We equip restaurant chains whose waiters spend much of each shift carrying dishes between kitchen and tables.
We want a self-driving delivery robot with four open trays and an advertising screen, 2,000 a year.

1. Carry 10 kg on each tray, 40 kg in all.
2. Give each tray a flat area of at least 320 by 320 mm and room for dishes 170 mm tall. Keep all trays between 300 and 1,100 mm above the floor, open from both sides.
3. Drive along aisles 650 mm wide, and turn on the spot within a 750 mm circle. Stay under 650 mm long and 1,450 mm tall.
4. Weigh no more than 80 kg empty, so that two people can lift it over a step.
5. Reach at least 1 m/s.
6. Climb, descend and stand on 10 degree ramps with full load, also when power fails. Floors are tile or wood and are mopped during opening hours.
7. Cross door sills 20 mm high.
8. Stop from full speed within 0.5 m, fully laden, on a dry level floor. Stop on touching anything. Have a stop button that a standing person reaches.
9. Detect people and chair legs all round.
10. Let staff push it by hand when it is off or its battery is flat.
11. Work ten hours on a charge, and charge fully within 5 hours, by cord or at our dock. The dock's two sprung contacts stand 128 and 154 mm above the floor and reach 15 mm beyond its face.
12. Carry an advertising screen of at least 14 inches, and a touchscreen of at least 9 inches for staff.
13. Keep working after a glass is spilled on any tray.
14. Let staff change battery, castors and trays on site with hand tools.

**Design reasoning**

**What a full load on a ramp asks**

I budget 66 kg for the robot, so it weighs 106 kg laden. On 10 degrees the slope pulls with 106 × 9.81 × sin 10° = 181 N, and rolling resistance of 2% adds 21 N. Gaining 0.5 m/s² there takes another 53 N. These three figures size motors, brakes and the load on the tyres.

**Four trays between two uprights**

One column behind the trays would leave three sides open. But four trays of 100 N, centred 211 mm from its face, would load its foot with 84 N m all day. The screens need a support in front anyway, so I use two uprights and hang each tray between them. Both sides stay open.

The front upright is a pair of 25.4 mm square steel tubes; the rear one is a folded steel channel 168 mm wide. Each tray rests on two steel brackets, 148 mm wide and 2.28 mm thick. Half a tray's load, 50 N at 51 mm, gives 2,550 / 128 = 20 MPa. All of it over one bracket's screws gives 40, against a yield point of 235. A 4.76 mm aluminium carrier spans the brackets, so the ABS tray on it is not the beam. I estimate that 100 N on a side edge bends the carrier by 3 mm.

The upper trays measure 430 by 400 mm. Their raised lips leave 358 by 372 mm flat, with rounded corners. At a pitch of 210 mm and a depth of 15 mm, 195 mm stays clear, or 179 mm over the rear lip. Above the top tray the neck leans in from the front, which leaves 170 mm of height over about 340 mm of its length.

**Keeping both tyres on the floor**

The drive axle lies in the middle, so the robot turns about its own centre. Castors stand 182 mm ahead of it and 187 mm behind. On a rigid base, the front castors would rise 32 mm as the axle reaches a 10 degree ramp, and the tyres would hang 32 × 187 / 369 = 16 mm in the air.

A sprung drive wheel would follow the floor, but its spring gives the same tyre load empty or full. I choose a rocker on each side: a folded steel arm with the tyre 114 mm behind its pivot and the front castor's stem 68 mm ahead. The tyre then takes about 68 / 182 = 37% of whatever the pivot carries. A spring on the arm's tail adds 98 N there and shifts more weight from castor to tyre. Its seat lands after 3 mm, about 1 degree, so it cannot tip the body further. An oil damper calms the arm, and rubber stops limit it to 7 degrees down and 8 up.

**Motors, brakes and what holds them**

On tyres of 85 mm radius, each wheel needs 202 × 0.085 / 2 = 8.6 N m to climb, 10.8 to speed up there, and 7.7 to stand. A geared motor could be smaller, but staff would have to back-drive its gears when pushing. I buy direct-drive hub motors with 9 N m rated and 22 N m peak. At 810 degrees a second they give 1.2 m/s.

Each has a spring-applied 10 N m brake, which holds without current. A tyre carries about 270 N, 67 mm outside the axle's clamp. That puts 18,100 / 386 = 47 MPa into the 17 mm axle at its flat. The two 6003 bearings have static ratings near 3 kN each.

**A lidar slot through the load path**

A lidar on top, at 1.28 m, would look over the chairs. I put it in the middle of the base, scanning at 252 mm through a slot between base and upper body. Four posts must cross that slot with all the load. The front ones are 19 mm round steel; the rear ones are flat aluminium bars, and the cable ducts stand in their shadow. They hide about 5 degrees each in front and 12 each behind. Two depth cameras, a fisheye camera and two ultrasonic sensors cover the front, and two more sensors the rear.

**Steel inside, mouldings outside**

At 2,000 a year, moulds for the large skins are justified, while the frame is better laser cut and folded. The skins are ABS, 3 mm thick and 3.5 in front, and carry no tray load. The collar round the lowest tray is split into front and rear halves so that both leave their moulds. Tray brackets run to 16,000 a year and come from a progressive die. The 32,000 steel sleeves under the tray screws are cold headed.

Motors, castors, dampers, battery, computers, sensors and screens are bought. With its trail of 18 mm, a front castor turned round for reversing clears the bumper by an estimated 2 mm, so a longer trail will not do. Its hood must end 30 mm above the floor, so that a sill meets the wheels first.

**Power, stopping and wires**

The battery holds 25.2 V × 15 Ah = 378 Wh, which allows a mean of 37 W over ten hours, with no reserve. I allot 27 W to electronics with dimmed screens and 10 W to drives and brakes.

The stop button has two contacts: one drops the motor supply and the brakes, the other disables the motor driver. A switch cord runs all round inside the hollow bumper. A second button lifts the brakes while it is held, also with the robot off. With a flat battery, two knobs behind the rear door do so by cable.

Leads climb through two ducts that end above the deck, so a spill on the deck does not run down them. Motor leads leave through the hollow axles in slack loops.

**Building and opening it**

Speakers and wheel forks go onto the bottom plate first, then arms, bridges, battery bay, electronics and lidar. The chassis can be tested bare. Skirt, base shell, deck, uprights, lowest tray, skins, head and upper trays follow, then the battery and its door.

Two screws open the rear door to battery, fuse and brake knobs; two more free the battery's strap. A castor comes off with one bolt from below, an upper tray with four screws and a plug. The lowest tray is shut in by the black panels on both uprights, so these and the upper trays come off before it.

**Verdict on each need**

1. Payload: met by calculation for loads over the carriers; to be tested at the lowest tray's free front corner. Were 36 mm of it to overhang its carrier, I estimate that it would bear 123 N for long against 100 N, short of the usual margin of 1.5. So the carriers reach further under their trays' corners, with a hole for the key to the deck's bolt below, and a pad round that hole leaves 19 mm. The same bending moment then allows 123 × 36 / 19 = 233 N, but a pad is narrower than an edge: load a first article there with 1.5 × 100 = 150 N.
2. Trays: met, with 358 by 372 mm flat, at least 179 mm clear between trays, and heights from 355 to 985 mm. The top tray has its 170 mm over about 340 mm of its length.
3. Size: met. It is 494 mm wide over the bumper, about 575 long and 1,280 tall, and turns within 638 mm.
4. Mass: met, with 66 kg budgeted of the 80 allowed; weigh the first robot.
5. Speed: met, at 1.2 m/s.
6. Ramps: met for torque, with 8.6 N m to climb and 10.8 to speed up against 22 at peak, and for brakes, with 7.7 of 10. The 9 N m rated is close to 8.6, so check the motors' heat on the longest ramp. Grip is missed on wet floors: going down, the tyres carry an estimated 435 N, so holding 181 N takes a friction a little over 0.4, about what mopped tile gives. The full slope is for dry floors, at 0.5 m/s, from which the brakes' spare 235 − 181 = 54 N stop it in 0.25 m. Wet ones need grippier tyres; test them on a mopped ramp. Stronger arm springs would add only an estimated 10 to 15% to the tyres' load before the laden body rocks there.
7. Sills: to be tested. I expect it to cross them rolling, but not to start from rest against one. Halted there, it must back off and take a run, with nobody near. A sill between castors and tyres leaves under 0.1 m for that; test both cases.
8. Stopping: 235 N of brake force on 106 kg gives 2.2 m/s² and 0.33 m once they grip. That leaves 0.17 m, or 0.14 s, for their delay, which must be specified; to be tested. The worst load for pitching is about 20 kg on the upper trays: there the brakes give 235 / 86 = 2.7 m/s², and I estimate that 3.0 would pitch the body. That is 3.0 × 86 × 0.085 / 2 = 11 N m a wheel. The motors could brake with 22, so the motor driver must limit their braking to 9 N m and leave it out while the spring brakes are on, which isn't in the model yet; that gives 2 × 9 / 0.085 = 212 N, 2.0 m/s² and 0.36 m with full load. The brakes still need a ceiling clearly below 11, yet well above the ramps' 7.7, at which it would stop in 0.42 m plus the delay on the level but hardly slow down on a descent. Stopping on touch is missed above the bumper, which feels only what stands 26 to 36 mm above the floor, and the robot still needs its stopping distance then. A table top meets the column unfelt, and a flat wall meets the head 1 mm before the front bumper, or the pod 18 mm before the rear one. Switch edges must also guard collar, column, head and pod. The bumper gives only 2.5 mm more once its cord has closed, in which the brakes stop it from just 0.1 m/s, so near people its speed must keep the push harmless, also against a wall; measure that force. The stop button, at 1,038 mm, is within reach.
9. Detection: missed in the posts' four shadows, which the other sensors cover only in part. Elsewhere the lidar sees what crosses its plane at 252 mm; test it on thin and shiny chair legs. Each post needs a short-range sensor looking outward from its shadow.
10. Pushing: met, against about 21 N of rolling resistance laden, though with a flat battery staff must first open the rear door with a key. Empty and standing, it rocks by 1 degree at an estimated 30 N on the stop button.
11. Ten hours: not shown, even with dimmed screens. Ten hours at 37 W take 370 of the 378 Wh, yet the robot shuts down at 23 V to keep a reserve, and batteries age. It needs a larger battery or a lower draw, then the test. Charging takes 15 / 4.5 = 3.3 hours plus the final taper, so about 4; to be tested. The dock fits if the wall above it stands at least 18 mm behind its face, and further by the depth of the pod's switch edge and the bumper's give, to clear the pod: the bars lie 9 mm behind the bumper, within the contacts' 15. The buyer has yet to say where that wall stands.
12. Screens: met, with 15.6 and 10.1 inches.
13. Spills: to be tested.
14. Service: met with hand tools, though the lowest tray comes off last.

**Still open**

The model that follows has none of these changes yet.

- Holding up its release: switch edges and speed near people, post sensors, wet grip, the brakes' ceiling and delay, the motors' braking limit, the battery's size, the dock's wall, the run at sills, and the tests named above.

design.py (build123d, millimetres) builds the pieces and their assembly, and ends with product, the parts list, where each made piece names the folder of its shop programs. Its other words: bodies: what moves as one, the first standing still; joins: how the copies of a body hold; joints: a tree, each at 0 in the pose drawn; holds_by: the pair that keeps a setting, or hand, or load; stops: copies that meet at the end of a range; loops: pins that close a linkage; followers: pushed along until they touch; rolls: how it runs on the floor; springs: their two ends; cables: drawn only; order: each copy with the way it comes from, and how far; show: about six seconds of the product at work; along: threaded on before the wire is fixed; carries: the load of its use; yearly: how many are made in a year; spec: the ratings, loads, sizes and flows of such a product; drives: what moves each axis; tools: tool points with their payload. Part 1 of 5:

FILE: design.py
"""Four-tray restaurant delivery robot. The displays face -y; the origin is on the floor under the middle of the drive axle."""

import functools
import itertools
import math

from build123d import *


# ---------------------------------------------------------------- sizes of the skin
WALL, FRONT_WALL = 3, 3.5  # all large mouldings; the front skin
SEAM = 0.2  # between two skins
RIM_GAP, END_GAP = 0.5, 0.7  # the black pieces stand so far off the skins, as each seats on the frame; the liners' ends leave room for what stays of their gates
GATE_SINK, GATE_SINK_L = 0.5, 4  # the opening for a bonded pane has a recess beside the pane's gate
INSIDE_R, SKIN_INSIDE_R, TRAY_INSIDE_R, LOW_TRAY_EDGE_R = WALL / 2, FRONT_WALL / 2, 1, 2  # where the walls of a moulding meet
DRAFT = math.tan(math.radians(1))
BASE_W, BASE_L, CORNER_R = 490, 544, 98
END_CROWN, SIDE_CROWN = 750, 2500  # radii of the base's ends and sides, seen from above
STRIP_Z, SKIRT_Z, SKIRT_TOP = 26, 36, 92
SKIRT_FLANGE = 13  # under the bottom plate
STRIP_PROUD, STRIP_NOSE = 2, 4  # the bumper stands so far beyond the outline, and so much further at both ends
SHELL_ROWS = [(82, 6.5), (192, 11), (232, 21), (240, 27)]  # height, and how far in from the outline
BASE_TOP = SHELL_ROWS[-1][0]
LAMP_X, LAMP_Z, LAMP_L, LAMP_H = 139, 174, 70, 14
SONAR_X, SONAR_Z, SONAR_W, SONAR_H, SONAR_D = 137, 217, 17, 24, 10
WINDOW_Z, WINDOW_W, WINDOW_H = 217, 66, 21
CHIN_W, CHIN_Z, CHIN_H, CHIN_SLANT, CHIN_PROUD = 66, 179, 24, 20, 2.5  # the shoulder's facet runs on down under the camera window
FISHEYE_Z, FISHEYE_W, FISHEYE_H, FISHEYE_D = 171, 48, 11, 9
VENT_X, VENT_Z, VENT_L, VENT_W = 48, 179, 18, 5  # under the chin's two slanting edges
CHARGE_Z, CHARGE_W, CHARGE_H = 141, 250, 88  # opening in the rear wall for the charging block, which is the battery's door
COLLAR_Z, COLLAR_INSET, COLLAR_BEVEL = 263, 7, 16
COLLAR_SKEW = 40  # each half of the collar would be widest so far beyond the seam, which gives it draft
COLUMN_Y, COLUMN_CROWN, SWEEP_Z, SWEEP_H = 249, 6000, 300, 170  # the collar's front sweeps back into the column
RIM_Y, RIM_Z, BEND_DEG = 212, 315, 89  # the line where yellow meets black runs down each upright and bends into the collar
# for each upright: the radius of that bend, and rows of the distance from the bend's top, the half width, and how much the yellow facet spreads outward
COLUMN = (80, ((-900, 135, -0.4), (-130, 135, -0.4), (-55, 136, -0.35), (0, 141, -0.2), (31, 152, 0.05), (63, 178, 0.5), (95, 201, 0.95), (124, 212, 1.2), (176, 218, 1.25), (290, 225, 1.25)))
SPINE = (62, ((-900, 100, -0.4), (-130, 100, -0.4), (-70, 101, -0.4), (-30, 105, -0.4), (0, 118, -0.3), (27, 142, -0.05), (49, 166, 0.3), (74, 190, 0.75), (96, 204, 1.1), (146, 216, 1.25), (292, 225, 1.25)))
LINER_DEEP, LINER_LEAN, LINER_FOOT = 10, 0.3, 15  # the liners meet the bottom tray so many degrees into the bend
SPINE_TOP, SPINE_R = 1130, 58
NECK_Z = 1050  # the neck parts from the column here, so that both leave their moulds
PANEL_Y, PANEL_W, PANEL_Z = 246.5, 206, 420  # the shallow flat panel down the column's front
DISPLAY_W, DISPLAY_H, DISPLAY_Z = 198, 346, 847  # 15.6 inch panel, active area 194 x 345
# neck, from the seam to the tip of the lip: half width, y, z of the rim; the same of the front crease; the step in y, z from the rim to the liner's face
NECK_ROWS = [(135, -212, 1050, 120.6, -248, 1050, 10, 0), (135, -210, 1083, 120.6, -246, 1087, 10, -1), (135, -204, 1112, 120.6, -240, 1125, 9.5, -3),
             (135, -190, 1141, 120.6, -225, 1161, 8.7, -5), (135, -170, 1176, 120.6, -205, 1196, 8.7, -5), (135, -152, 1205, 120.6, -185, 1229, 8, -6),
             (135, -135, 1220, 120, -158, 1249, 4, -9), (134, -108, 1226, 117, -118, 1253, 0, -10), (126, -83, 1228, 106, -91, 1251, -2, -10), (102, -62, 1229, 84, -72, 1246, -5, -8)]
HEAD_W, HEAD_H, HEAD_R, HEAD_TILT = 284, 178, 40, 30
HEAD_Y, HEAD_Z = -236, 1204  # middle of the face
BEZEL_T, HEAD_T, HEAD_WALL = 6, 26, 2.5
HEAD_FLARE, HEAD_CHIN = 2, 8  # the yellow shell widens toward the back: all round, and more below
PAD_W, PAD_H, PAD_DEEP = 110, 88, 48  # the pad on the head's back that enters the neck
GLASS_W, GLASS_H, GLASS_R, GLASS_T = 240, 146, 12, 1.5  # 10.1 inch touchscreen, active area 224 x 126
LCD_W, LCD_H = 230, 136
POD_W, POD_L, POD_H, POD_Z, POD_TAPER = 262, 46, 104, 852, 20
TRAY_W, TRAY_L, TRAY_R, TRAY_T = 430, 400, 85, 15
TRAY_Z, TRAY_PITCH = 355, 210
TRAY_ZS = [TRAY_Z + k * TRAY_PITCH for k in range(4)]
LOW_TRAY_W, LOW_TRAY_L, LOW_TRAY_R = 414, 408, 105  # the bottom tray, set in the collar
LIP_H, LIP_L, LIP_W = 8, 256, 36  # over each side light
BACK_LIP_H, BACK_LIP_L, BACK_LIP_W = 16, 300, 28  # against the spine
LIGHT_L, LIGHT_H = 206, 13
MAT_W, MAT_L, MAT_R, MAT_T = 352, 344, 40, 1  # a flush mat covers each tray's screws
DOT_D, DOT_T, DOT_SEAT = 14, 0.15, 0.2  # black dots close the screw wells of the liners and the holes under the lowest mat

# ---------------------------------------------------------------- sizes of the inside
BASE_T, PLATE_T, FRAME_T, BRACKET_T, LIGHT_T = 6.35, 4.76, 3.42, 2.28, 1.9  # stock sheet
CLEAR = {3: 3.4, 4: 4.5, 5: 5.5, 6: 6.6, 8: 9}  # clearance holes
CLINCH_HOLE, RIVET_HOLE, RIVET_HEAD, COLLAR_H = {3: 4.2, 4: 5.4, 5: 6.4, 8: 10.5}, 7, 9, 1.7  # threads in thin walls: clinch nuts, M5 rivet nuts, drawn collars
GRIP, SQUEEZE = 0.97, 0.3  # a rubber part's bore, of what it holds; how far clamped rubber is pressed
PLATE_Z = SKIRT_Z + WALL
PLATE_TOP = PLATE_Z + BASE_T
PLATE_INSET, EDGE_BREAK = 7, 0.4  # a hand meets the plate's lower edges when it clears wheels and castors
SKIRT_SCREWS = [(x * sx, y * sy) for x, y in ((221, 102), (196, 213)) for sx in (-1, 1) for sy in (-1, 1)] + [(0, -250), (0, 250)]
SKIRT_LUG_D, SKIRT_RIB_X, SKIRT_RIB_Y, RIM_PLAY = 24, 40, 140, 0.3  # ribs in the skirt centre the shell's rim
SKIRT_SLEEVE_D, SKIRT_SLEEVE_FLANGE, STRIP_EAR_W, STRIP_EAR_T = 6, (12, 1), 16, 2  # each skirt screw clamps a steel sleeve, whose flange holds the skirt and an ear of the bumper
STRIP_T, STRIP_LIP, BACKING_INSET, BACKING_T = 1.5, 2.5, 4.5, 2.5  # the bumper is a hollow channel that hooks round a rib under the skirt
CORD_D, CORD_Z, CORD_X, CORD_GAP, CORD_HOLE = 5, 31.8, -30, 8, (-30, -238)  # a switch cord lies in it against that rib, and closes after 1 of its 3.5 of travel
SHELL_SCREWS = [(x, y) for x in (-60, 60) for y in (-230, 230)]
HATCH_W, HATCH_L, HATCH_R, HATCH_LIP = 184, 360, 20, 0.8  # the shell's leads are plugged in through its top, which the slot floor then covers
GATE_POCKET_L, GATE_ROOM = 10, 0.7  # the slot floor has a pocket over each of the four gates on the hatch's lip
KERB_H, KERB_T = 4, 2  # round each post in the slot floor, so that a spill runs off its edge
POST_X, POST_Y, POST_D, BLADE_T, BLADE_L, BLADE_PITCH = 146, 163, 19.05, 15.875, 50.8, 26
DECK_Z = COLLAR_Z + WALL + 1
DECK_TOP = DECK_Z + BASE_T
UPRIGHT_X, UPRIGHT_Y = 62, 211  # the line of screws in both uprights, and their faces toward the trays
TUBE, TUBE_WALL, TUBE_R, TUBE_TOP = 25.4, 2.1, 3, 1098
SKIN_SCREWS = [(x, z) for x in (-UPRIGHT_X, UPRIGHT_X) for z in (470, 650, 1038)]  # sunk in the liners
TOP_SCREWS = [(x, 1098) for x in (-UPRIGHT_X, UPRIGHT_X)]  # in the spine liner's top corners, left open
SKIN_HOLE, SKIN_FLOAT, LINER_FLOOR = 4, 1.6, 4  # their holes in the steel are so much longer, for shrinkage and warmth; the floor of their wells
SKIN_PILOT_L, BOSS_WALL, GUSSET_T, GUSSET_R = 8.5, 0.59, 1.4, 7  # the skins' bosses are short; their walls are this share of the skin's
SKIN_SPACER_D, SKIN_SPACER_BORE, SKIN_SPACER_L = 10, 6.4, 30  # the front skin's gussets seat on the tubes, the rear skin's on spacers that are cemented onto its bosses
LAP_Z, LAP_H, LAP_L, LAP_T = 291, 16, 6, 1.7  # the halves of the collar lap at their seam
STUD_X, STUD_Y, STUD_D, STUD_H = 208, 22, 6, 5  # and each has a flange along both sides, whose forked end slides over the head of a stud under the deck
FLANGE_X, FLANGE_L, FLANGE_DRAFT = 198, 230, 0.52
SHUT_OFF = 3  # flanges widen and forks narrow away from the seam by so many degrees, at which the mould's halves shut along their edges
FLANGE_TAPER, FORK_PLAY = math.tan(math.radians(SHUT_OFF)), 0.45
STUDS = [(x, y) for y in (-STUD_Y, STUD_Y) for x in (-STUD_X, STUD_X)]
BOSS_D, PILOT_D, SMALL_PILOT_D, FINE_PILOT_D = 7, 2.7, 2.3, 1.75  # for 3.5, 2.9 and 2.2 thread-forming screws
CUP_D, CUP_FLOOR = 9, 2  # wells that sink the screw heads
CARRIER_W, CARRIER_L, CARRIER_T, CARRIER_DROP = 380, 352, PLATE_T, 4  # 100 N on a tray's side edge bend it by about 3
CARRIER_END, CARRIER_SIDE = 296, 276  # what its cut corners leave of its edges; they reach under the low tray's free corners
TRAY_SCREWS = [(x, y) for x in (-55, 55) for y in (-160, 160)]
LIMITER_D, LIMITER_FLANGE_D, LIMITER_FLANGE_T, LIMITER_SINK, LIMITER_PLAY = 10.5, 13.5, 1, 9, 0.5  # each clamps the carrier through a steel limiter, whose flange only keeps the tray down
LIMITER_H = CARRIER_DROP - MAT_T
UNDER_SCREWS = [(x, y) for x in (-128, 128) for y in (-150, 150)]
UNDER_SLOT_W, UNDER_SLOT_L = 3.6, 4.6  # their slots point to the middle, which is the way the cover shrinks
UNDER_T, SPRUE_D, SPRUE_AT = 2, 9, (40, 0)
KEY_D = 10  # a hex key reaches the deck's bolts through the low tray and the corners of its carrier
BRACKET_W, BRACKET_REACH, BRACKET_BOLT_Z = 148, 61, 14
BRACKET_Z = -CARRIER_DROP - CARRIER_T - BRACKET_T  # its underside, from the tray's top
EYE_Z, EYE_W, EYE_H, EYE_LEDGE, EYE_T = 48, 26, 10, 2, 1  # the tray sensor's window, above the tray
SEAL_W, SEAL_H, SEAL_BAND, SEAL_T, SEAL_DROP = 166, 13, 5.5, 3.2, 0.5  # 1/8 inch foam; it closes the gap between tray and liner over each bracket
STOP_Z, BUTTON_Z, RELEASE_Z, BUTTON_HOLE = SKIN_SCREWS[-1][1], 590, 1088, 16.5  # stop, power and release buttons on the spine's back; the hand that pushes the robot holds the last down
STOP_STRUTS = [(x, STOP_Z) for x in (-18, 18)]  # they take a blow on the stop button to the spine's channel
SPACER_FEET = [(UPRIGHT_Y + BRACKET_T, SKIN_SCREWS + STOP_STRUTS), (UPRIGHT_Y, TOP_SCREWS)]  # on the channel, and above it on the liner
POD_SCREWS = [(x, POD_Z + POD_H + 11) for x in (-30, 30)]
NECK_SCREW_X, NECK_SCREW_Y, NECK_SHELF_Z = 70, -146, 1229
NECK_SILL_Z, NECK_SILL_W = 1137, 3  # the window for the head's pad ends in a level sill
HEAD_SCREWS = [(x, y) for x in (-38, 38) for y in (-26, 26)]
BEZEL_SCREWS = [(x, y) for x in (-126, 126) for y in (-56, 56)]
TABLET_SCREWS = [(x, y) for x in (-66, 66) for y in (-30, 38)]
TABLET_Z, BEZEL_SEAT = -20, -18
TOP_CAMERA_W, TOP_CAMERA_H, TOP_CAMERA_Z = 66, 8, -15.5
MIC_Y, MIC_PITCH = 79, 35  # ports in the bezel
TAP_DRILL = {3: 2.5, 4: 3.3, 5: 4.2, 6: 5, 8: 6.8}
PITCH = {3: 0.5, 4: 0.7, 5: 0.8, 6: 1, 8: 1.25, 10: 1, 12: 1, 16: 1}
# drive modules, as seen from the side: y, z
# Each arm is a rocker with the drive wheel behind its pivot and a front castor ahead of it, so the tyres take a share of every load.
# The pivot lies so high and so far ahead that, with any load, pitching the body over it takes a tenth more braking than the brakes give: 3.0 m/s2 against 2.7 at the worst.
# A spring on the arm's tongue moves weight from the castors to the tyre. Its seat lands 1 degree below level, so it cannot pitch the body further than that.
WHEEL_D, WHEEL_W, WHEEL_X, AXLE_D, AXLE_FLAT, AXLE_END = 170, 44, 197, 17, 6.5, 92
AXLE_Z = WHEEL_D / 2
ARM_X, ARM_W, ARM_Z, ARM_TOP, ARM_NOSE, NOSE_TOP = 113, 56, AXLE_Z + AXLE_FLAT, 126, -209, 116
ARM_TAIL, TONGUE_END, FORK_W, FORK_L = 26, 69, 14, 13  # its floor runs on as a tongue between the two stops, and ends in a fork round the spring's post
PIVOT, LOW_EYE, TOP_EYE = (-114, 145), (-50, 114), (-50, 210)
ARM_EAR_FRONT, ARM_EAR_REAR, ARM_EAR_TOP = -134, -70, PIVOT[1] + 11  # the arm's walls rise to the pivot
BRAKE_D, BRAKE_L, BRAKE_Z = 94, 21, ARM_X + ARM_W / 2 - WHEEL_X
LEVER_R, LEVER_Z, LEVER_T, LEVER_TURN, LUG_Y, LUG_T = 58, BRAKE_Z + 4.5, 3, 20, 34, 3  # the brake's hand release, and the lugs for its cable's sheath
SHEATH_BOW = 30  # the sheath arches free between lug and knob, and gives the arm its travel
DROOP, BUMP = -7, 8  # degrees: the foot of a 10 degree ramp takes 6.5, a sill of 20 under the tyre 8
STOP_Y, STOP_D, TUBE_D, TUBE_BORE, STOP_L = 42, 17, 12.7, 8.5, 44
SLEEVE_BORE, SLEEVE_L = round(GRIP * TUBE_D, 1), STOP_L - 1
STOPS = [(STOP_Y, PIVOT[1] + (z - PIVOT[1] + (STOP_Y - PIVOT[0]) * math.sin(math.radians(turn))) / math.cos(math.radians(turn)))
         for turn, z in ((DROOP, ARM_Z - STOP_D / 2), (BUMP, ARM_Z + PLATE_T + STOP_D / 2))]
BUSH_FLANGE, BUSH_L, BUSH_D, BUSH_PRESS, PIN_D, SIDE_PLAY, LEAD_IN = 1, 7, 12, 0.06, 10, 0.8, 0.5
CHEEK_GAP = ARM_W + 2 * BUSH_FLANGE + SIDE_PLAY
CHEEK_W = CHEEK_GAP + 2 * PLATE_T
CHEEK_FRONT, CHEEK_REAR, CHEEK_SHORT, CHEEK_KNEE, CHEEK_EDGE = -106, 82, -60, 80, 14  # its floor; the end of its outer wall; where the walls begin to slant; metal round the holes
TENON_Y, TENON_L, WELD_LAND = (CHEEK_FRONT + CHEEK_SHORT) / 2, 20, 7  # the outer wall is too tall to bend up: it stands in a slot and is welded
CHEEK_BOLTS, CHEEK_DOWELS, DOWEL_D, DOWEL_L, SLIP = [(-11, -94), (18, -94), (0, -46)], [(0, -70), (0, 10)], 5, 10, 0.03
PIN_L, PIN_HEAD_D, PIN_HEAD_T, PIN_GROOVE_D, PIN_GROOVE_W = CHEEK_W + SIDE_PLAY, 15, 3, 8, 1.3
PIN_PLAY, PIN_TIP, PIN_CHAMFER = 0.04, 4, 0.6
CLAMP_W, CLAMP_L, CLAMP_H, CLAMP_GAP, CLAMP_SINK = 34, 50, 20, 0.5, 6.8
CLAMP_BOLTS = [(x, y) for x in (-9, 9) for y in (-17, 17)]
EYE_HOLE, EYE_PLAY, DAMPER_EYE_D, DAMPER_EYE_W, SPOOL_D, SPOOL_BORE, JOURNAL_D = 8.2, 0.2, 17, 14, 14, 8.1, 11
EYE_SLEEVE = ARM_W - 2 * PLATE_T - EYE_PLAY  # the upper one reaches on to the fork's tall wall
DAMPER_L = math.dist(LOW_EYE, TOP_EYE)
SPRING_D, SPRING_WIRE, SPRING_COILS, SPRING_FREE = 28, 2.5, 11, 115  # 2.2 N/mm: 98 N on the level, 155 at the upper stop
SPRING_Y, SPRING_POST_L, SPRING_STUD_L, SPRING_ROD_D, SPRING_ROD_L, POST_WASHER_T = 68, 40, 12, 8, 80, 1.6  # its post is the fork's rear bolt too
SEAT_D, SEAT_T, SEAT_HUB_D, SEAT_HUB_L, SEAT_RIM, SEAT_PLAY = 30, 3.5, 13, 12, 2.5, 0.3
SPRING_POST_Z = PLATE_TOP + PLATE_T + POST_WASHER_T
SEAT_REST, SEAT_Z = SPRING_POST_Z + SPRING_POST_L + POST_WASHER_T, ARM_Z + PLATE_T
SPRING_L = SEAT_REST + SPRING_ROD_L - SEAT_Z - 2 * SEAT_T
SEAT_LIFT = (TONGUE_END - PIVOT[0]) * math.sin(math.radians(BUMP)) + (PIVOT[1] - SEAT_Z) * (1 - math.cos(math.radians(BUMP)))
# castors, posts and their bridges
CASTOR_D, CASTOR_W, CASTOR_H, CASTOR_TRAIL, CASTOR_RACE = 75, 48, ARM_Z, 18, 9
CASTOR_HOOD_Z = 30  # the hood ends so far above the floor, so that a sill of 20 meets the wheels
CASTOR_Y, FRONT_CASTOR_Y, REAR_CASTOR_X, CASTOR_HOLE, CASTOR_SWAY = 187, -182, 120, 124, 14  # a front castor sways so far each way with its arm
CASTOR_SPOTS = [(side * x, y) for x, y in ((ARM_X, FRONT_CASTOR_Y), (REAR_CASTOR_X, CASTOR_Y)) for side in (1, -1)]
POSTS = [(x, y) for y in (-POST_Y, POST_Y) for x in (-POST_X, POST_X)]
POST_SCREWS = POSTS[:2] + [(x, y + along) for x, y in POSTS[2:] for along in (-BLADE_PITCH / 2, BLADE_PITCH / 2)]
POST_HOLE, POST_CHAMFER, TOMMY_D, TOMMY_Z, THREAD_DEEP, DRILL_DEEP = 8.4, 0.5, 6, 40, 18, 23
BRIDGE_TOP, BRIDGE_FLAT, BRIDGE_W, BRIDGE_FOOT, WING_L, WING_W = CASTOR_H + PLATE_T, 30, 112, 69, 324, 56
BRIDGE_BOLTS = [(x, CASTOR_Y + y) for x in (-42, 42) for y in (-59, 59)]
SPAN_Y, SPAN_W, SPAN_L, SPAN_FOOT, SPAN_Z = -168, 74, 360, 34, 136  # the front posts stand on a bridge over both arms
SPAN_TOP = SPAN_Z + PLATE_T
SPAN_BOLTS = [(x, SPAN_Y + y) for x in (-203, 203) for y in (-20, 20)]
FRONT_POST_H, REAR_POST_H = DECK_Z - SPAN_TOP, DECK_Z - BRIDGE_TOP
SPEAKERS, SPEAKER_W, SPEAKER_PITCH = [(0, SPAN_Y), (0, CASTOR_Y)], 52, 42
# battery and electronics; the battery slides in from behind, onto a connector in the carrier
BATTERY_W, BATTERY_L, BATTERY_H, BATTERY_FRONT, FOAM_T = 143, 175, 72, 46, 4
BATTERY_Y, BATTERY_Z = BATTERY_FRONT + BATTERY_L / 2, BRIDGE_TOP + LIGHT_T + FOAM_T
BATTERY_PLUG_Z, BATTERY_GAP, PLUG_FLOAT, PLUG_LEAD, FLOAT_BUSH_D, FLOAT_BUSH_L = 161, 6.5, 1, 1.5, 4.2, 2.1  # the connector floats so far each way; its chamfer, and the room left under it in the socket
FUSE_W, FUSE_T, FUSE_H, FUSE_DEEP, FUSE_AT = 19.1, 5.1, 12.3, 6, (0, BATTERY_L / 2, 58)  # blade fuse ATO
FOAM_W, FOAM_L, FOAM_R, FOAM_HOLE = 126, 166, 5, 12
BAY_W, BAY_LID_W, BAY_TOP, BAY_FRONT, BAY_REAR = BATTERY_W + 1, 182, BATTERY_Z + BATTERY_H + FOAM_T, 50, 218
BRIM_FRONT, BRIM_REAR, TAB_X, TAB_Z, TAB_H, BAY_STOP_X = 56, 193, 120, 104, 64, 56  # tabs fold outward behind the battery, and inward ahead of it
STRAP_L, STRAP_H, STRAP_Z, STRAP_PAD_L, STRAP_PAD_H = 190, 20, 114, 130, 16  # its pad, squeezed by a quarter, holds the battery on those stops with 100 N
KNOB_X, KNOB_D, KNOB_L, KNOB_TAIL, KNOB_HOLE = 108, 18, 23, 32, 10.5  # the knobs of the brakes' hand release; the door cannot shut on one that is pulled
BAY_BOLTS = [(x, y) for x in (-40, 40) for y in (38, 68)]
LID_W, LID_T, LID_FRONT, STEP_Y = 146, 3.04, -184, BATTERY_FRONT - BATTERY_GAP
LID_TOP, LID_REAR = BAY_TOP + LID_T, 210
LID_SCREWS, SHELF_SCREWS = ([(x, y) for x in (-83, 83) for y in along] for along in ((120, 184), (65, 87)))
SPAN_SCREWS = [(-64, -150), (64, -150)]
SHELF_W, SHELF_L, SHELF_TOP, SHELF_WEB, SHELF_END = 90, 80, 225, 48, 95
LIDAR_W, LIDAR_R, LIDAR_D, LIDAR_PITCH, LIDAR_LEAD_Z = 76, 6, 70, 60, 203
LIDAR_BASE_H, LIDAR_WINDOW_H, LIDAR_CAP_H = 17, 20, 3  # it scans through the window's middle, 252 above the floor and midway between slot floor and collar
LIDAR_PLAY, LIDAR_KERB, LIDAR_SEAL, LIDAR_GRIP = 1, 0.6, 9, 0.8  # its base stands in the slot floor, within a low bead and a foam seal
BOARD_T, STANDOFF_L, STANDOFF_D = 1.6, 10, 4.2
POWER_W, POWER_L, POWER_Y, CONTROL_W, CONTROL_L, CONTROL_Y, BOARD_MARGIN = 130, 120, -50, 110, 66, -147, 5
POWER_HOLES, CONTROL_HOLES = ([(sx * (w / 2 - BOARD_MARGIN), sy * (l / 2 - BOARD_MARGIN)) for sx in (-1, 1) for sy in (-1, 1)] for w, l in ((POWER_W, POWER_L), (CONTROL_W, CONTROL_L)))
POWER_PLUGS = {"battery": (50, -34), "driver": (50, 34), "computer": (-22.5, -43), "head": (20, 53), "bars": (13, -54), "socket": (30, -54), "link": (-18.5, 26),
               "button": (-39, 53), "stop": (-27, 53), "release": (-27, 44), "right brake": (-50, 53), "left brake": (50, 53)}
CONTROL_PLUGS = {"link": (-27, -27), "computer": (25, -4), "trays": (32, 27), "driver": (-15, 27), "bumper": (-31, 27),
                 **{f"{side} {name}": (x, y) for side, x in (("left", 49), ("right", -49)) for name, y in (("lamp", -8), ("front sonar", 3.5), ("rear sonar", 16))}}
UNIT_W, UNIT_L, COMPUTER_Y, DRIVER_Y, EAR_T = 150, 97, 152, 60, 3  # the computer stands over the battery, the motor driver on the bottom plate
LEDGE_W, LEDGE_H, SOCKET_DEEP, SOCKET_ROW = 20, 16, 6, 120  # their sockets look up
COMPUTER_SOCKETS = ("rear speaker", "front speaker", "supply", "lidar", "camera", "control", "fisheye", "head")
DRIVER_SOCKETS = ("right", "control", "supply", "left")
UNIT_SCREWS = [(x, y) for x in (-68, 68) for y in (-30, 30)]
SENSOR_W, SENSOR_Y, SENSOR_TOP, SHELL_SEAT = 144, 216, BASE_TOP - WALL, 238  # the shell rests on the camera's bracket and on the carrier's far end
SENSOR_SCREWS = [(-45, -196), (45, -196)]
CAMERA_W, CAMERA_H, CAMERA_PITCH = 90, 25, 45
DOOR_Y, DOOR_FACE, BLOCK_DEEP, BLOCK_W, BLOCK_H = 224, 39, 42, 96, 58  # the door's seat; from there to its crowned face, and to the bars' pad. The bumper meets a dock first; its sprung contacts reach the bars
BLOCK_SCREWS, STRAP_SCREWS = ([(x, z - CHARGE_Z) for x in (-86, 86)] for z in (CHARGE_Z, STRAP_Z))
SOCKET_AT, SOCKET_SEAT, SOCKET_WELL = (105, -22), 27, 24
BAR_L, BAR_W, BAR_T, BAR_Y, BAR_PITCH, BAR_SINK, SPACER_D = 70, 14, 3.04, 13, 50, 6.8, 5
HARNESS_X, HARNESS_Y, HARNESS_W, HARNESS_L = 120, 130, 20, 30  # a chimney through slot and deck, in the rear posts' shadow
HARNESS_R, CHIMNEY_TOP, CHIMNEY_ROOM = 6, DECK_TOP + 5, 4
CONNECTORS = {"Deck connector": (14, 28, 42, 16), "Door connector": (10, 14, 24, 16), "Battery connector": (12, 22, 40, 17)}  # width, length, pitch of the screws, depth beyond the panel's face
PLUG_X, PLUG_Y, PLUG_Z, DOOR_PLUG, PLUG_UP, PLUG_EAR_T = 132, 198, 33, (-100, 159), 8, 2  # the upper body's plugs stand on the deck and face the rear, as the door's does on the bay
PLUG_BRACKET_W, PLUG_BRACKET_H, PLUG_BRACKET_L, PLUG_BRACKET_SCREWS = 30, 60, 24, [(-8, -17), (8, -17)]
TRAY_PLUG, TRAY_PLUG_Y, BUTTON_PLUG, BUTTON_PLUG_AT = (9, 22, 4), 23, (12, 34, 7), (-28, 400)  # in-line connectors under each front bracket, and in the spine
CLIP_W, CLIP_H, CLIP_T, CLIP_BASE, CLIP_ZS = 10, 7, 1.5, 19, (415, 660, 900)  # cable clips
SKIN_CLIP_X, SKIN_CLIP_ZS = 42, (700, 900)
GROMMET_D, GROMMET_BORE, GROMMET_Z = 20, 15, DECK_TOP + 30
PLATE_GROMMET_D, PLATE_GROMMET_BORE, PLATE_GROMMET_LIP = 14, 10, 0.7
ROOF_SCREWS = [(x, y) for x in (-180, 180) for y in (-95, 95)]
# uprights
CHANNEL_W, CHANNEL_DEEP, CHANNEL_TOP = 168, 27, 1056
FOOT_Y, FOOT_L, FOOT_H, FOOT_W, FOOT_BOLT_X, FOOT_BOLT_YS = -236, 86, 64, 30, 20, (-222, -162)
FRONT_FOOT_X, REAR_FOOT_X = UPRIGHT_X + TUBE / 2, CHANNEL_W / 2
DISPLAY_SCREW_ZS, HEAD_BOLT_ZS = (690, 950), (1066, 1088)
EYE_PITCH, EYE_BOARD_W, EYE_BOARD_L = 56, 66, 22
BAFFLE_W, BAFFLE_H, TUNNEL_D, TUNNEL_PITCH = 20, 8, 5.2, 11  # a tray sensor's emitter and receiver each look through a tunnel of their own
BAFFLE_L = STANDOFF_L - BRACKET_T + UPRIGHT_Y - RIM_Y + LINER_DEEP - EYE_T - SEAM
TRAY_PLUGS = {"in": (-16, -7), "out": (-16, 7), "lights": (0, -7)}
LEAD_Z = BRACKET_Z - 1  # the lights' leads, from a tray's top
TABLET_TOP = TABLET_Z + 2 + BOARD_T

UP = (Align.CENTER, Align.CENTER, Align.MIN)
DOWN = (Align.CENTER, Align.CENTER, Align.MAX)
TO_FRONT, TO_REAR = (90, 0, 0), (-90, 0, 0)  # turns that point z to -y and to +y
ABOUT = Rot(0, 0, 180)
COLLAR_FOOT = Location((0, 0, DECK_Z - STUD_H), (-FLANGE_DRAFT, 0, 0))  # the collar's underside, which rises by its draft from the seam
HEAD_PLACE = Location((0, HEAD_Y, HEAD_Z), (90 - HEAD_TILT, 0, 0))
TOP_CAMERA = Location((0, -HEAD_H / 2 - 6, TOP_CAMERA_Z), TO_FRONT)  # in the head's underside


# ---------------------------------------------------------------- outlines and bodies from which the skins are cut
def eased(rows, at):
    """The values of a table at a place between its rows, on curves that never overshoot them."""
    steps = [b[0] - a[0] for a, b in zip(rows, rows[1:])]
    rates = [[(v - u) / h for u, v in zip(a[1:], b[1:])] for a, b, h in zip(rows, rows[1:], steps)]
    slopes = [rates[0], *([2 * p * q / (p + q) if p * q > 0 else 0 for p, q in zip(a, b)] for a, b in zip(rates, rates[1:])), rates[-1]]
    k = min(max(sum(row[0] <= at for row in rows) - 1, 0), len(steps) - 1)
    t, h = (at - rows[k][0]) / steps[k], steps[k]
    return [(1 + 2 * t) * (1 - t) ** 2 * a + t * (1 - t) ** 2 * h * p + t * t * (3 - 2 * t) * b + t * t * (t - 1) * h * q
            for a, b, p, q in zip(rows[k][1:], rows[k + 1][1:], slopes[k], slopes[k + 1])]


def spread(start, end, step):
    count = max(round(abs(end - start) / step), 1)
    return [start + (end - start) * k / count for k in range(count + 1)]


def quarter(z, inset, half_l=BASE_L / 2, crown=END_CROWN):
    """A quarter of the robot's outline from above, so far in: three arcs from the middle of a side to the middle of the front."""
    side, end = Vector(BASE_W / 2 - SIDE_CROWN, 0, z), Vector(0, crown - half_l, z)
    to_side, to_end, apart = SIDE_CROWN - CORNER_R, crown - CORNER_R, (end - side).length
    along, way = (to_side**2 - to_end**2 + apart**2) / (2 * apart), (end - side).normalized()
    centre = side + way * along + Vector(way.Y, -way.X) * math.sqrt(to_side**2 - along**2)
    ways = [Vector(1, 0), (centre - side).normalized(), (centre - end).normalized(), Vector(0, -1)]
    arcs = zip((side, centre, end), (SIDE_CROWN, CORNER_R, crown), ways, ways[1:])
    return [Edge.make_three_point_arc(*(at + n * (r - inset) for n in (a, (a + b).normalized(), b))) for at, r, a, b in arcs]


def plan(z, inset, half_l=BASE_L / 2):
    """The whole outline: crowned ends and sides, round corners."""
    _, corner, end = quarter(z, inset, half_l)
    turn = [corner @ t for t in (0, 0.5, 1)]
    half = [*turn, end @ 1, *(Vector(-p.X, p.Y, z) for p in turn[::-1]), Vector(inset - BASE_W / 2, 0, z)]
    points = [Vector(sign * p.X, sign * p.Y, z) for sign in (1, -1) for p in half]
    return Wire([Edge.make_three_point_arc(*(points[(k + i) % 16] for i in range(3))) for k in range(0, 16, 2)])


def ring(rows, half_l=BASE_L / 2):
    """A body on that outline, straight from row to row of (height, inset)."""
    return Solid.make_loft([plan(*row, half_l) for row in rows], ruled=True)


def block(w, l, h):
    """A plain block about the z axis, from z = 0 up or down."""
    return Solid.make_box(w, l, abs(h), Plane((-w / 2, -l / 2, min(h, 0))))


def rounded(w, h, r, z):
    with BuildSketch() as outline:
        RectangleRounded(w, h, r)
    return outline.sketch.wire().moved(Pos(0, 0, z))


def tapered(w, h, r, rows):
    """A rounded block through rows of (z, inset)."""
    return Solid.make_loft([rounded(w - 2 * inset, h - 2 * inset, r - inset, z) for z, inset in rows], ruled=True)


def creases(body, least, most):
    """The edges at which a body's faces turn by so many degrees."""
    normals = {}
    for face in body.faces():
        for edge in face.edges():
            normals.setdefault(edge, []).append(face.normal_at(edge @ 0.5))
    return ShapeList(edge for edge, pair in normals.items() if least < pair[0].get_angle(pair[-1]) < most)


def blended(body, r, least, most, above=-math.inf):
    """The body with those of its creases rounded that lie above that height."""
    with BuildPart() as part:
        add(body)
        fillet(creases(part.part, least, most).filter_by(lambda edge: (edge @ 0.5).Z > above), r)
    return part.part


def on_end(x, z, inset):
    """A place on the base's front at x, so far in from the outline, with its z pointing out."""
    turn = math.asin(x / (END_CROWN - inset))
    return Plane((x, END_CROWN - BASE_L / 2 - (END_CROWN - inset) * math.cos(turn), z), (math.cos(turn), math.sin(turn), 0), (math.sin(turn), -math.cos(turn), 0)).location


def shell_inset(z):
    (z0, a), (z1, b) = next(pair for pair in zip(SHELL_ROWS, SHELL_ROWS[1:]) if z <= pair[1][0])
    return a + (b - a) * (z - z0) / (z1 - z0)


def on_shell(x, z):
    """The same on the base shell, leaning with it."""
    return on_end(x, z, shell_inset(z)) * Rot(-math.degrees(math.atan(shell_inset(z + 1) - shell_inset(z))), 0, 0)


def rim_point(upright, s, off):
    """y and z on the line between yellow and black, s from the top of its bend and off toward the trays. Both uprights are drawn in front."""
    r = upright[0]
    turn = min(max(s / r, 0), math.radians(BEND_DEG))
    on = s - turn * r
    return (r - RIM_Y - (r - off) * math.cos(turn) + on * math.sin(turn), RIM_Z + r - (r - off) * math.sin(turn) - on * math.cos(turn))


def into_bend(upright, degrees):
    return upright[0] * math.radians(degrees)


def to_middle(upright):
    return into_bend(upright, BEND_DEG) + RIM_Y - upright[0]


def band_section(upright, s, near, far, wall, lean=None):
    rows = upright[1]
    (w, facet), widening = eased(rows, s), eased(rows, s + 0.5)[0] - eased(rows, s - 0.5)[0]
    slope = lean or facet
    w -= wall * math.sqrt(1 + slope**2 + widening**2)
    return [Vector(side * (w - slope * off), *rim_point(upright, s, off)) for side, off in ((-1, near), (1, near), (1, far), (-1, far))]


def band(sections):
    """A loft through sections of four corners: a spline through each corner's places, and straight across from one spline to the next."""
    knots = [0, *itertools.accumulate(math.hypot((b[0] - a[0]).Y, (b[0] - a[0]).Z) for a, b in zip(sections, sections[1:]))]
    rails = [Edge.make_spline(list(corners), parameters=knots) for corners in zip(*sections)]
    sides = [Face.make_surface_from_curves(a, b) for a, b in zip(rails, rails[1:] + rails[:1])]
    return Solid(Shell(sides + [Face(Wire.make_polygon(sections[k])) for k in (0, -1)]))


def stations(upright, top, end):
    return spread(RIM_Z + upright[0] - top, -170, 60)[:-1] + spread(-170, end, 18)


@functools.cache
def opening(upright, off, gap=SEAM / 2):
    """The room for the trays across the whole width, and all that lies behind the middle of the robot. Without a gap it ends at the middle."""
    bend = [Vector(-400, *rim_point(upright, into_bend(upright, a), off)) for a in (0, BEND_DEG / 2, BEND_DEG)]
    floor = Vector(-400, -gap, bend[2].Z + (bend[2].Y + gap) * math.tan(math.radians(90 - BEND_DEG)))
    behind = [(-400, -gap, 0), (-400, 400, 0), (-400, 400, 1400)] if gap else [(-400, 0, 1400)]
    run = [bend[2], floor, *behind, (-400, bend[0].Y, 1400), bend[0]]
    return Solid.extrude(Face(Wire([Edge.make_three_point_arc(*bend), *(Edge.make_line(p, q) for p, q in zip(run, run[1:]))])), (800, 0, 0))


def between_rims(off):
    return opening(COLUMN, off, 0) + ABOUT * opening(SPINE, off, 0)


@functools.cache
def vase(wall):
    """The front half of collar and upright as one wall, before the room for the trays is cut."""
    sections, knots = [], []
    for z in spread(210, 540, 30) + [590, 670, 800, 1000, 1200]:
        t = min(max((z - SWEEP_Z) / SWEEP_H, 0), 1)
        share = t * t * (3 - 2 * t)
        half_l = COLLAR_SKEW + BASE_L / 2 + (COLUMN_Y + COLLAR_INSET - BASE_L / 2) * share
        side, corner, end = quarter(z, COLLAR_INSET + wall, half_l, 1 / ((1 - share) / END_CROWN + share / COLUMN_CROWN))
        half = [side @ t for t in (0, 0.3, 0.55, 0.78, 0.92)] + [corner @ t for t in (0, 0.25, 0.5, 0.75, 1)] + [end @ t for t in (0.12, 0.35, 0.65)]
        points = [*half, end @ 1, *(Vector(-p.X, p.Y, z) for p in half[::-1])]
        knots = knots or [0, *itertools.accumulate((b - a).length for a, b in zip(points, points[1:]))]
        sections.append(Wire([Edge.make_spline(points, parameters=knots), Edge.make_line(points[-1], points[0])]))
    inset = COLLAR_INSET + COLLAR_BEVEL + wall * math.sqrt(2)
    bevel = ring([(COLLAR_Z - 40, inset + 40), (COLLAR_Z + 50, inset - 50), (1300, inset - 50)], BASE_L / 2 + COLLAR_SKEW)
    return Pos(0, COLLAR_SKEW) * (Solid.make_loft(sections) & bevel)


def panel(wall):
    """The shallow flat panel down the column's front."""
    return tapered(PANEL_W, 900, 40, [(-wall, -wall * 0.2), (13, -31 - wall * 2.6)]).moved(Location((0, -PANEL_Y, PANEL_Z + 450), TO_FRONT))


def spine_arch(wall, near, far, slope):
    """Rounds the top of the spine."""
    rows = [(off, wall * 1.07 + abs(off) * slope * (1 if off * far > 0 else -1)) for off in (near, far)]
    return tapered(2 * eased(SPINE[1], -500)[0] + 0.6, 1200, SPINE_R, [(-off, inset) for off, inset in rows]).moved(Location((0, -RIM_Y, SPINE_TOP - 600), TO_FRONT))


def facets(upright, top, wall):
    return band([band_section(upright, s, 3 + wall, -115, wall) for s in stations(upright, top, to_middle(upright) + 10)])


def spine_corners(wall, deep, slope):
    return Pos(0, -RIM_Y, SPINE_TOP - SPINE_R - 10) * block(300, 2 * abs(deep) - 2, 200) - spine_arch(wall, deep, -deep, slope)


@functools.cache
def column_body(wall):
    return (vase(wall) & facets(COLUMN, NECK_Z + 70, wall)) - panel(wall)


@functools.cache
def spine_body(wall):
    return (facets(SPINE, SPINE_TOP + 30, wall) & vase(wall)) - spine_corners(wall, 45, 0.4)


def liner_body(upright, top, wall):
    sections = [band_section(upright, s, -2 - wall, LINER_DEEP + 3, wall, LINER_LEAN) for s in stations(upright, top, into_bend(upright, LINER_FOOT) + 14 + wall)]
    return band(sections) - opening(upright, LINER_DEEP - wall)


@functools.cache
def column_liner_body(wall):
    return liner_body(COLUMN, NECK_Z + 60 + wall, wall)


@functools.cache
def spine_liner_body(wall):
    return liner_body(SPINE, SPINE_TOP + 30, wall) - spine_corners(wall, -20, LINER_LEAN)


def liner_foot(upright):
    """The place of the seam between a liner and the bottom tray."""
    return Location((0, *rim_point(upright, into_bend(upright, LINER_FOOT), 0)), (-1, 0, 0))


def neck_sections(wall, liner=False, behind=0):
    rows, sections = [(k, *row) for k, row in enumerate(NECK_ROWS)], []
    last = len(rows) - 1
    for at in spread(-0.6, last - wall / 14, 0.4):
        w, y, z, crease_w, crease_y, crease_z, dy, dz = eased(rows, at)
        widening = (eased(rows, at + 0.02)[0] - w) / 0.4
        rim = Vector(0, y, z)
        step, far_w = (Vector(0, dy, dz), w - LINER_LEAN * LINER_DEEP) if liner else (Vector(0, crease_y, crease_z) - rim, crease_w)
        slope = (far_w - w) / step.length
        inset = wall * math.sqrt(1 + slope**2 + widening**2)
        ends = [(w - inset + slope * off, rim + step.normalized() * off) for off in (-wall - behind or (RIM_GAP if liner else SEAM / 2), step.length - wall)]
        sections.append([ends[k][1] + Vector(side * ends[k][0], 0, 0) for side, k in ((-1, 0), (1, 0), (1, 1), (-1, 1))])
    return sections


@functools.cache
def neck_body(wall):
    recess = panel(wall).moved(Pos(0, -PANEL_Y, NECK_Z) * Rot(-3, 0, 0) * Pos(0, PANEL_Y, -NECK_Z))
    return band(neck_sections(wall)) - recess


@functools.cache
def neck_liner_body(wall):
    return band(neck_sections(wall, liner=True))


def lip(length, width, height, edge):
    """A raised lip along the tray's edge at x = edge: it arches along the edge and sweeps down to the tray's floor."""
    with BuildPart() as raised:
        with BuildSketch(Plane.YZ):
            with BuildLine():
                Spline((-length / 2, -1), (-length / 4, height), tangents=[(1, 0.2), (1, 0)])
                Spline((length / 4, height), (length / 2, -1), tangents=[(1, 0), (1, -0.2)])
                Line((-length / 4, height), (length / 4, height))
                Line((-length / 2, -1), (length / 2, -1))
            make_face()
        extrude(amount=edge + 10)
        with BuildSketch(Plane.XZ):
            with BuildLine():
                ThreePointArc((edge - width, -0.5), (edge - width / 2 - 1, height * 0.3), (edge - 4, height + 0.5))
                Polyline((edge - 4, height + 0.5), (edge + 8, height + 0.5), (edge + 8, -0.5), (edge - width, -0.5))
            make_face()
        extrude(amount=length, both=True, mode=Mode.INTERSECT)
    return raised.part


@functools.cache
def tray_body(wall, low=False):
    """A tray about its floor at z = 0, with its lips."""
    width, length, corner, deep = (LOW_TRAY_W, LOW_TRAY_L, LOW_TRAY_R, 46) if low else (TRAY_W, TRAY_L, TRAY_R, TRAY_T)
    side = lip(LIP_L, LIP_W - (TRAY_W - width) / 2, LIP_H, width / 2)
    back = [] if low else [Rot(0, 0, 90) * lip(BACK_LIP_L, BACK_LIP_W, BACK_LIP_H, length / 2)]
    above = block(600, 600, 40) - [side, ABOUT * side, *back]
    top = BACK_LIP_H + 1 - 2.2 * wall  # the hollow under the back lip ends where it is still wide enough to be rounded
    return tapered(width, length, corner, [(-deep - wall, wall - 2 * DRAFT * (deep + wall - TRAY_T)), (top, wall + 2 * DRAFT * (top + TRAY_T))]) - Pos(0, 0, -wall) * above


@functools.cache
def collar_rim_body(wall):
    """The black rim of the collar, into which the bottom tray runs out."""
    front, rear = ([band_section(upright, s, -2 - wall, LINER_DEEP - wall, wall, LINER_LEAN) for s in spread(into_bend(upright, LINER_FOOT) - 8 - wall, to_middle(upright) - 9, 17)]
                   for upright in (COLUMN, SPINE))
    return band(front + [[Vector(p.X, -p.Y, p.Z) for p in section] for section in rear[::-1]])


def light_outline(grow=0.0):
    """A tray light, seen from the side: x along the tray, y up from the tray's underside."""
    with BuildSketch() as outline:
        with BuildLine():
            half, high = LIGHT_L / 2 + grow, LIGHT_H + grow
            Spline((-half, 2), (-half / 2, high), tangents=[(1, 0.9), (1, 0)], tangent_scalars=[0.6, 1])
            Spline((half / 2, high), (half, 2), tangents=[(1, 0), (1, -0.9)], tangent_scalars=[1, 0.6])
            Line((-half / 2, high), (half / 2, high))
            Polyline((half, 2), (half + 0.1, -grow), (-half - 0.1, -grow), (-half, 2))
        make_face()
    return outline.sketch


def light_places(width, z=0):
    return [Plane((side * width / 2, 0, z - TRAY_T), (0, side, 0), (side, 0, 0)).location for side in (-1, 1)]

@functools.cache
def shell_body(wall):
    """The base shell, with the chin under its camera window."""
    (z0, a), (z1, b), (z2, c), (z3, d) = SHELL_ROWS
    rows = [(z0 - wall * 20, a + wall - wall * 20 * (b - a) / (z1 - z0)), (z1 - wall * 0.15, b + wall), (z2 - wall * 0.45, c + wall * 0.93), (z3 - wall, d + wall * 0.5)]
    with BuildPart() as chin:
        with BuildSketch(Plane.XZ), Locations((0, CHIN_Z)):
            Trapezoid(CHIN_W + 2 * CHIN_H / math.tan(math.radians(CHIN_SLANT)), CHIN_H, CHIN_SLANT, rotation=180, align=(Align.CENTER, Align.MAX))
        extrude(amount=BASE_L)
        add(ring([(CHIN_Z - 1, shell_inset(CHIN_Z) - CHIN_PROUD), (CHIN_Z + CHIN_H + 1, shell_inset(CHIN_Z + CHIN_H) + 0.5)]), mode=Mode.INTERSECT)
    return ring(rows) if wall else ring(rows) + chin.part


def head_rear(rows):
    """A body on the head's outline at its back, through rows of (z, inset)."""
    return Pos(0, -HEAD_CHIN / 2) * tapered(HEAD_W + 2 * HEAD_FLARE, HEAD_H + 2 * HEAD_FLARE + HEAD_CHIN, HEAD_R + 4, rows)


@functools.cache
def head_body(wall):
    """The yellow shell, with the lip on which the bezel sits."""
    def section(z, inset, flared):
        grow, chin = HEAD_FLARE * flared - inset, HEAD_CHIN * flared
        return rounded(HEAD_W + 2 * grow, HEAD_H + 2 * grow + chin, HEAD_R + 4 * flared - inset, z).moved(Pos(0, -chin / 2))

    rows = [(-HEAD_T - wall, wall, 1), (4 - HEAD_T, wall + 0.1, 1), (-BEZEL_T - wall * 0.8, wall * 0.7, 0)]
    lip_inset = HEAD_WALL + 0.4 + wall * 0.6
    return Solid.make_loft([section(*row) for row in rows], ruled=True) + tapered(HEAD_W, HEAD_H, HEAD_R, [(-BEZEL_T - 3, lip_inset), (2 - BEZEL_T + wall, lip_inset + 0.15)])


@functools.cache
def head_back_body(wall):
    with BuildPart() as back:
        add(head_rear([(wall - HEAD_T, 1.4 + wall), (HEAD_WALL - HEAD_T + wall, 1.35 + wall)]))
        add(tapered(PAD_W, PAD_H, 10, [(wall - PAD_DEEP, wall + 0.6), (1 - HEAD_T + wall, wall)]))
        fillet(back.faces().filter_by(Plane.XY).sort_by(Axis.Z)[1].inner_wires()[0].edges(), HEAD_WALL / 2 + wall)  # the pad's root
        fillet(back.edges().group_by(Axis.Z)[0], 1.5 * HEAD_WALL - wall)
    return back.part


@functools.cache
def pod_body(wall):
    with BuildPart() as pod:
        for z in (wall, POD_H + 24 + wall):
            narrow = POD_TAPER * (1 - z / POD_H)
            with BuildSketch(Plane.XY.offset(z)):
                with Locations((0, -narrow / 12)):
                    RectangleRounded(POD_W - 2 * narrow - 2 * wall, POD_L - narrow / 2 - 2 * wall, 14 - wall)
        loft()
        fillet(pod.edges().group_by(Axis.Z)[0], 10 - wall)
    return pod.part


# ---------------------------------------------------------------- mouldings
def pin(d, length, draft=0.6):
    """A boss or a core pin from z = 0 up; it is d across at z = 0 and grows by its draft."""
    return Solid.make_cone(d / 2, d / 2 + length * math.tan(math.radians(draft)), length)


def hole(d, length):
    """A cored hole from z = 0 up, d across at its middle."""
    slim = length / 2 * math.tan(math.radians(0.55))
    return Solid.make_cone(d / 2 + slim, d / 2 - slim, length)


def well(d, deep, screw, draft=2, floor=CUP_FLOOR):
    """The hollow of a well that sinks a screw's head, with the hole in its floor."""
    top = (d / 2 + deep * math.tan(math.radians(draft)), floor + deep)
    profile = [(0, -0.1), (screw / 2, -0.1), (screw / 2, floor), (d / 2, floor), top, (0, top[1])]
    return Solid.revolve(Face(Wire.make_polygon([(x, 0, z) for x, z in profile])), 360, Axis.Z)


def oval(w, h, rows):
    return tapered(w, h, min(w, h) / 2 - 0.5, rows)


def gate_recess():
    """Across an opening's edge that runs along x; its z points out of the wall."""
    return tapered(GATE_SINK_L, 2 * GATE_SINK, 0.3, [(-WALL - 2, 0.05), (1, -0.05)])


def base_openings():
    """Lamps, sonar seats, camera window, fisheye and vents in the base's front; each stands square to the slide that forms it."""
    facing = lambda x, z: Location(on_shell(x, z).position, TO_FRONT)
    through = [(-12, 0.2), (12, -0.2)]
    return [*(facing(x, LAMP_Z) * oval(LAMP_L, LAMP_H, [(-16, 0.2), (16, -0.2)]) for x in (-LAMP_X, LAMP_X)),
            *(facing(x, SONAR_Z) * oval(SONAR_W, SONAR_H, through) for x in (-SONAR_X, SONAR_X)),
            facing(0, WINDOW_Z) * tapered(WINDOW_W, WINDOW_H, 4, through),
            facing(0, FISHEYE_Z) * oval(FISHEYE_W, FISHEYE_H, through),
            *(facing(side * VENT_X, VENT_Z) * Rot(0, 0, side * CHIN_SLANT) * oval(VENT_L, VENT_W, through) for side in (-1, 1))]


def rear_openings():
    sonars = [ABOUT * opening for opening in base_openings()[2:4]]
    return [*sonars, Location((0, BASE_L / 2, CHARGE_Z), TO_REAR) * tapered(CHARGE_W, CHARGE_H, 8, [(-25, -0.2), (5, -0.8)])]


def post_ways(grow, rows):
    """Round the four posts, so far clear of them, through rows of (z, inset)."""
    (z0, a), (z1, b) = rows
    front = Pos(0, 0, z0) * Solid.make_cone(POST_D / 2 + grow - a, POST_D / 2 + grow - b, z1 - z0)
    rear = tapered(BLADE_T + 2 * grow, BLADE_L + 2 * grow, grow, rows)
    return [Pos(x, y) * (rear if y > 0 else front) for x, y in POSTS]


def harness_ways(grow, rows):
    return [Pos(x, HARNESS_Y) * tapered(HARNESS_W + 2 * grow, HARNESS_L + 2 * grow, HARNESS_R + grow, rows) for x in (-HARNESS_X, HARNESS_X)]


def hatch(grow, rows):
    return tapered(HATCH_W + 2 * grow, HATCH_L + 2 * grow, HATCH_R + grow, rows)


def lidar_way(grow, rows):
    return tapered(LIDAR_W + 2 * grow, LIDAR_W + 2 * grow, LIDAR_R + grow, rows)


def slot_ways(screws, grow=0):
    """The ways for posts, harness and screws through the shell's top and the slot's roof."""
    with BuildSketch() as ways:
        with Locations(*POSTS[:2]):
            Circle(POST_D / 2 + 1)
        with Locations(*POSTS[2:]):
            RectangleRounded(BLADE_T + 2, BLADE_L + 2, 1)
        with Locations((-HARNESS_X, HARNESS_Y), (HARNESS_X, HARNESS_Y)):
            RectangleRounded(HARNESS_W + 2 * grow, HARNESS_L + 2 * grow, HARNESS_R + grow)
        with Locations(*screws):
            Circle(CLEAR[4] / 2)
    return ways.sketch


def make_base_shell():
    with BuildPart() as shell:
        add(shell_body(0))
        add(blended(shell_body(WALL), INSIDE_R, 40, 80), mode=Mode.SUBTRACT)
        with BuildSketch(Plane.XY.offset(BASE_TOP)):
            add(slot_ways(SHELL_SCREWS))
        extrude(amount=-WALL, mode=Mode.SUBTRACT)
        add(hatch(WALL, [(BASE_TOP - 1, 0), (BASE_TOP + HATCH_LIP, 0.1)]))
        add(hatch(0, [(BASE_TOP - WALL - 1, 0), (BASE_TOP + HATCH_LIP + 1, 0.15)]), mode=Mode.SUBTRACT)
        add(base_openings(), mode=Mode.SUBTRACT)
        with Locations(Location(on_shell(0, WINDOW_Z + WINDOW_H / 2).position, TO_FRONT)):
            add(gate_recess(), mode=Mode.SUBTRACT)
        add(rear_openings(), mode=Mode.SUBTRACT)
    return shell.part


def make_slot_floor():
    """It lies flat under the lidar's view."""
    inset, chimney = SHELL_ROWS[-1][1] + 1, CHIMNEY_TOP - BASE_TOP
    with BuildPart() as floor:
        add(ring([(0, inset), (WALL, inset + 0.1)]))
        add(hatch(WALL + 1, [(0, 0), (HATCH_LIP + SEAM, 0.2)]) - hatch(-1, [(0, 0.2), (HATCH_LIP + SEAM, 0)]), mode=Mode.SUBTRACT)
        for turn, apart in ((0, HATCH_W), (90, HATCH_L)):
            with PolarLocations((apart + WALL) / 2, 2, turn):
                add(tapered(WALL + 1, GATE_POCKET_L, 1, [(HATCH_LIP, 0), (HATCH_LIP + GATE_ROOM, 0.2)]), mode=Mode.SUBTRACT)
        add(lidar_way(LIDAR_PLAY + KERB_T, [(1, -0.2), (WALL + LIDAR_KERB, 0)]))
        add(lidar_way(LIDAR_PLAY, [(0, -0.1), (WALL + LIDAR_KERB, 0)]), mode=Mode.SUBTRACT)
        add(post_ways(1 + KERB_T, [(1, -0.1), (WALL + KERB_H, 0)]))
        add(post_ways(1, [(0, -0.1), (WALL + KERB_H, 0)]), mode=Mode.SUBTRACT)
        add(harness_ways(KERB_T, [(1, -0.4), (chimney, 0)]))
        add(harness_ways(0, [(0, -0.4), (chimney, 0)]), mode=Mode.SUBTRACT)
        with Locations(*[(x, y, WALL) for x, y in SHELL_SCREWS]):
            Hole(CLEAR[4] / 2, WALL)
    return floor.part


def castor_openings():
    """The room in which each castor swivels, open to the end of the bottom plate."""
    with BuildSketch() as room:
        with Locations(*CASTOR_SPOTS):
            SlotCenterToCenter(2 * CASTOR_SWAY, CASTOR_HOLE, rotation=90)
        with Locations(*[(x, math.copysign(BASE_L / 2, y)) for x, y in CASTOR_SPOTS]):
            Rectangle(0.7 * CASTOR_HOLE, BASE_L - 2 * CASTOR_Y)
    return room.sketch


def skirt_room(wall):
    return ring([(SKIRT_Z + wall, wall + 2.4), (SKIRT_TOP + wall, wall + 1.4)])


def inside_backing(inset, low=STRIP_Z):
    """All that lies within the bumper's rib, so far in from it."""
    face = BACKING_INSET + BACKING_T + inset
    return ring([(z, face + (z - CORD_Z) * DRAFT) for z in (low, SKIRT_Z + 2)])


def cord_notch(start, end, grow=0, lean=0.2):
    """The switch cord's lead passes rib and bumper here."""
    return Pos(CORD_X, BACKING_INSET + 5 - BASE_L / 2) * tapered(CORD_GAP + 2 * grow, 12, 1, [(start, -lean), (end, 0)])


def make_skirt():
    rim_z, rim = SHELL_ROWS[0][0], SHELL_ROWS[0][1] - RIM_PLAY
    with BuildPart() as ribs:
        blade = [(PLATE_Z - 1, -0.5), (SKIRT_TOP, 0)]
        with GridLocations(2 * SKIRT_RIB_X, 0, 2, 1):
            add(tapered(1.2, BASE_L, 0.4, blade))
        with GridLocations(0, SKIRT_RIB_Y, 1, 3):
            add(tapered(BASE_W, 1.2, 0.4, blade))
        add(skirt_room(WALL - 1), mode=Mode.INTERSECT)
        add(ring([(SKIRT_Z, rim + 0.45), (rim_z + 2, rim), (SKIRT_TOP - 1, WALL + 1), (SKIRT_TOP + 1, 0)]), mode=Mode.SUBTRACT)
    with BuildPart() as notches:  # the flange gives way to the castors
        extrude(castor_openings(), amount=PLATE_TOP)
        add(ring([(0, PLATE_INSET + 0.5), (PLATE_TOP, PLATE_INSET)]), mode=Mode.INTERSECT)
    with BuildPart() as backing:
        add(ring([(STRIP_Z + STRIP_T, BACKING_INSET + 0.1), (SKIRT_Z + 1, BACKING_INSET - 0.1)]))
        add(inside_backing(0), mode=Mode.SUBTRACT)
        add(cord_notch(STRIP_Z, CORD_Z + 2), mode=Mode.SUBTRACT)
    with BuildPart() as skirt:
        add(ring([(SKIRT_Z, 2), (SKIRT_TOP - 4, 1), (SKIRT_TOP, 3.2)]))
        add(skirt_room(WALL), mode=Mode.SUBTRACT)
        add(ring([(SKIRT_Z - 1, SKIRT_FLANGE), (SKIRT_Z + WALL + 1, SKIRT_FLANGE + 0.1)]), mode=Mode.SUBTRACT)
        add(notches.part, mode=Mode.SUBTRACT)
        add([ribs.part, backing.part])
        with Locations(*[(x, y, SKIRT_Z) for x, y in SKIRT_SCREWS]):  # lugs under the bottom plate
            Cone(SKIRT_LUG_D / 2, SKIRT_LUG_D / 2 - 0.1, WALL, align=UP)
            Cylinder(SKIRT_SLEEVE_D / 2 + 0.4, WALL, align=UP, mode=Mode.SUBTRACT)
    return skirt.part


def strip_hollow():
    """The chamber for the switch cord, and the slit above it for the skirt's rib."""
    floor, front, top = STRIP_Z + STRIP_T, BACKING_INSET - CORD_D + SQUEEZE / 2, SKIRT_Z - STRIP_T
    return ring([(floor, front + 2.2), (floor + 2.2, front), (top, front)]) + ring([(top - 1, STRIP_LIP), (SKIRT_Z + 1, STRIP_LIP - 0.2)]) - inside_backing(0)
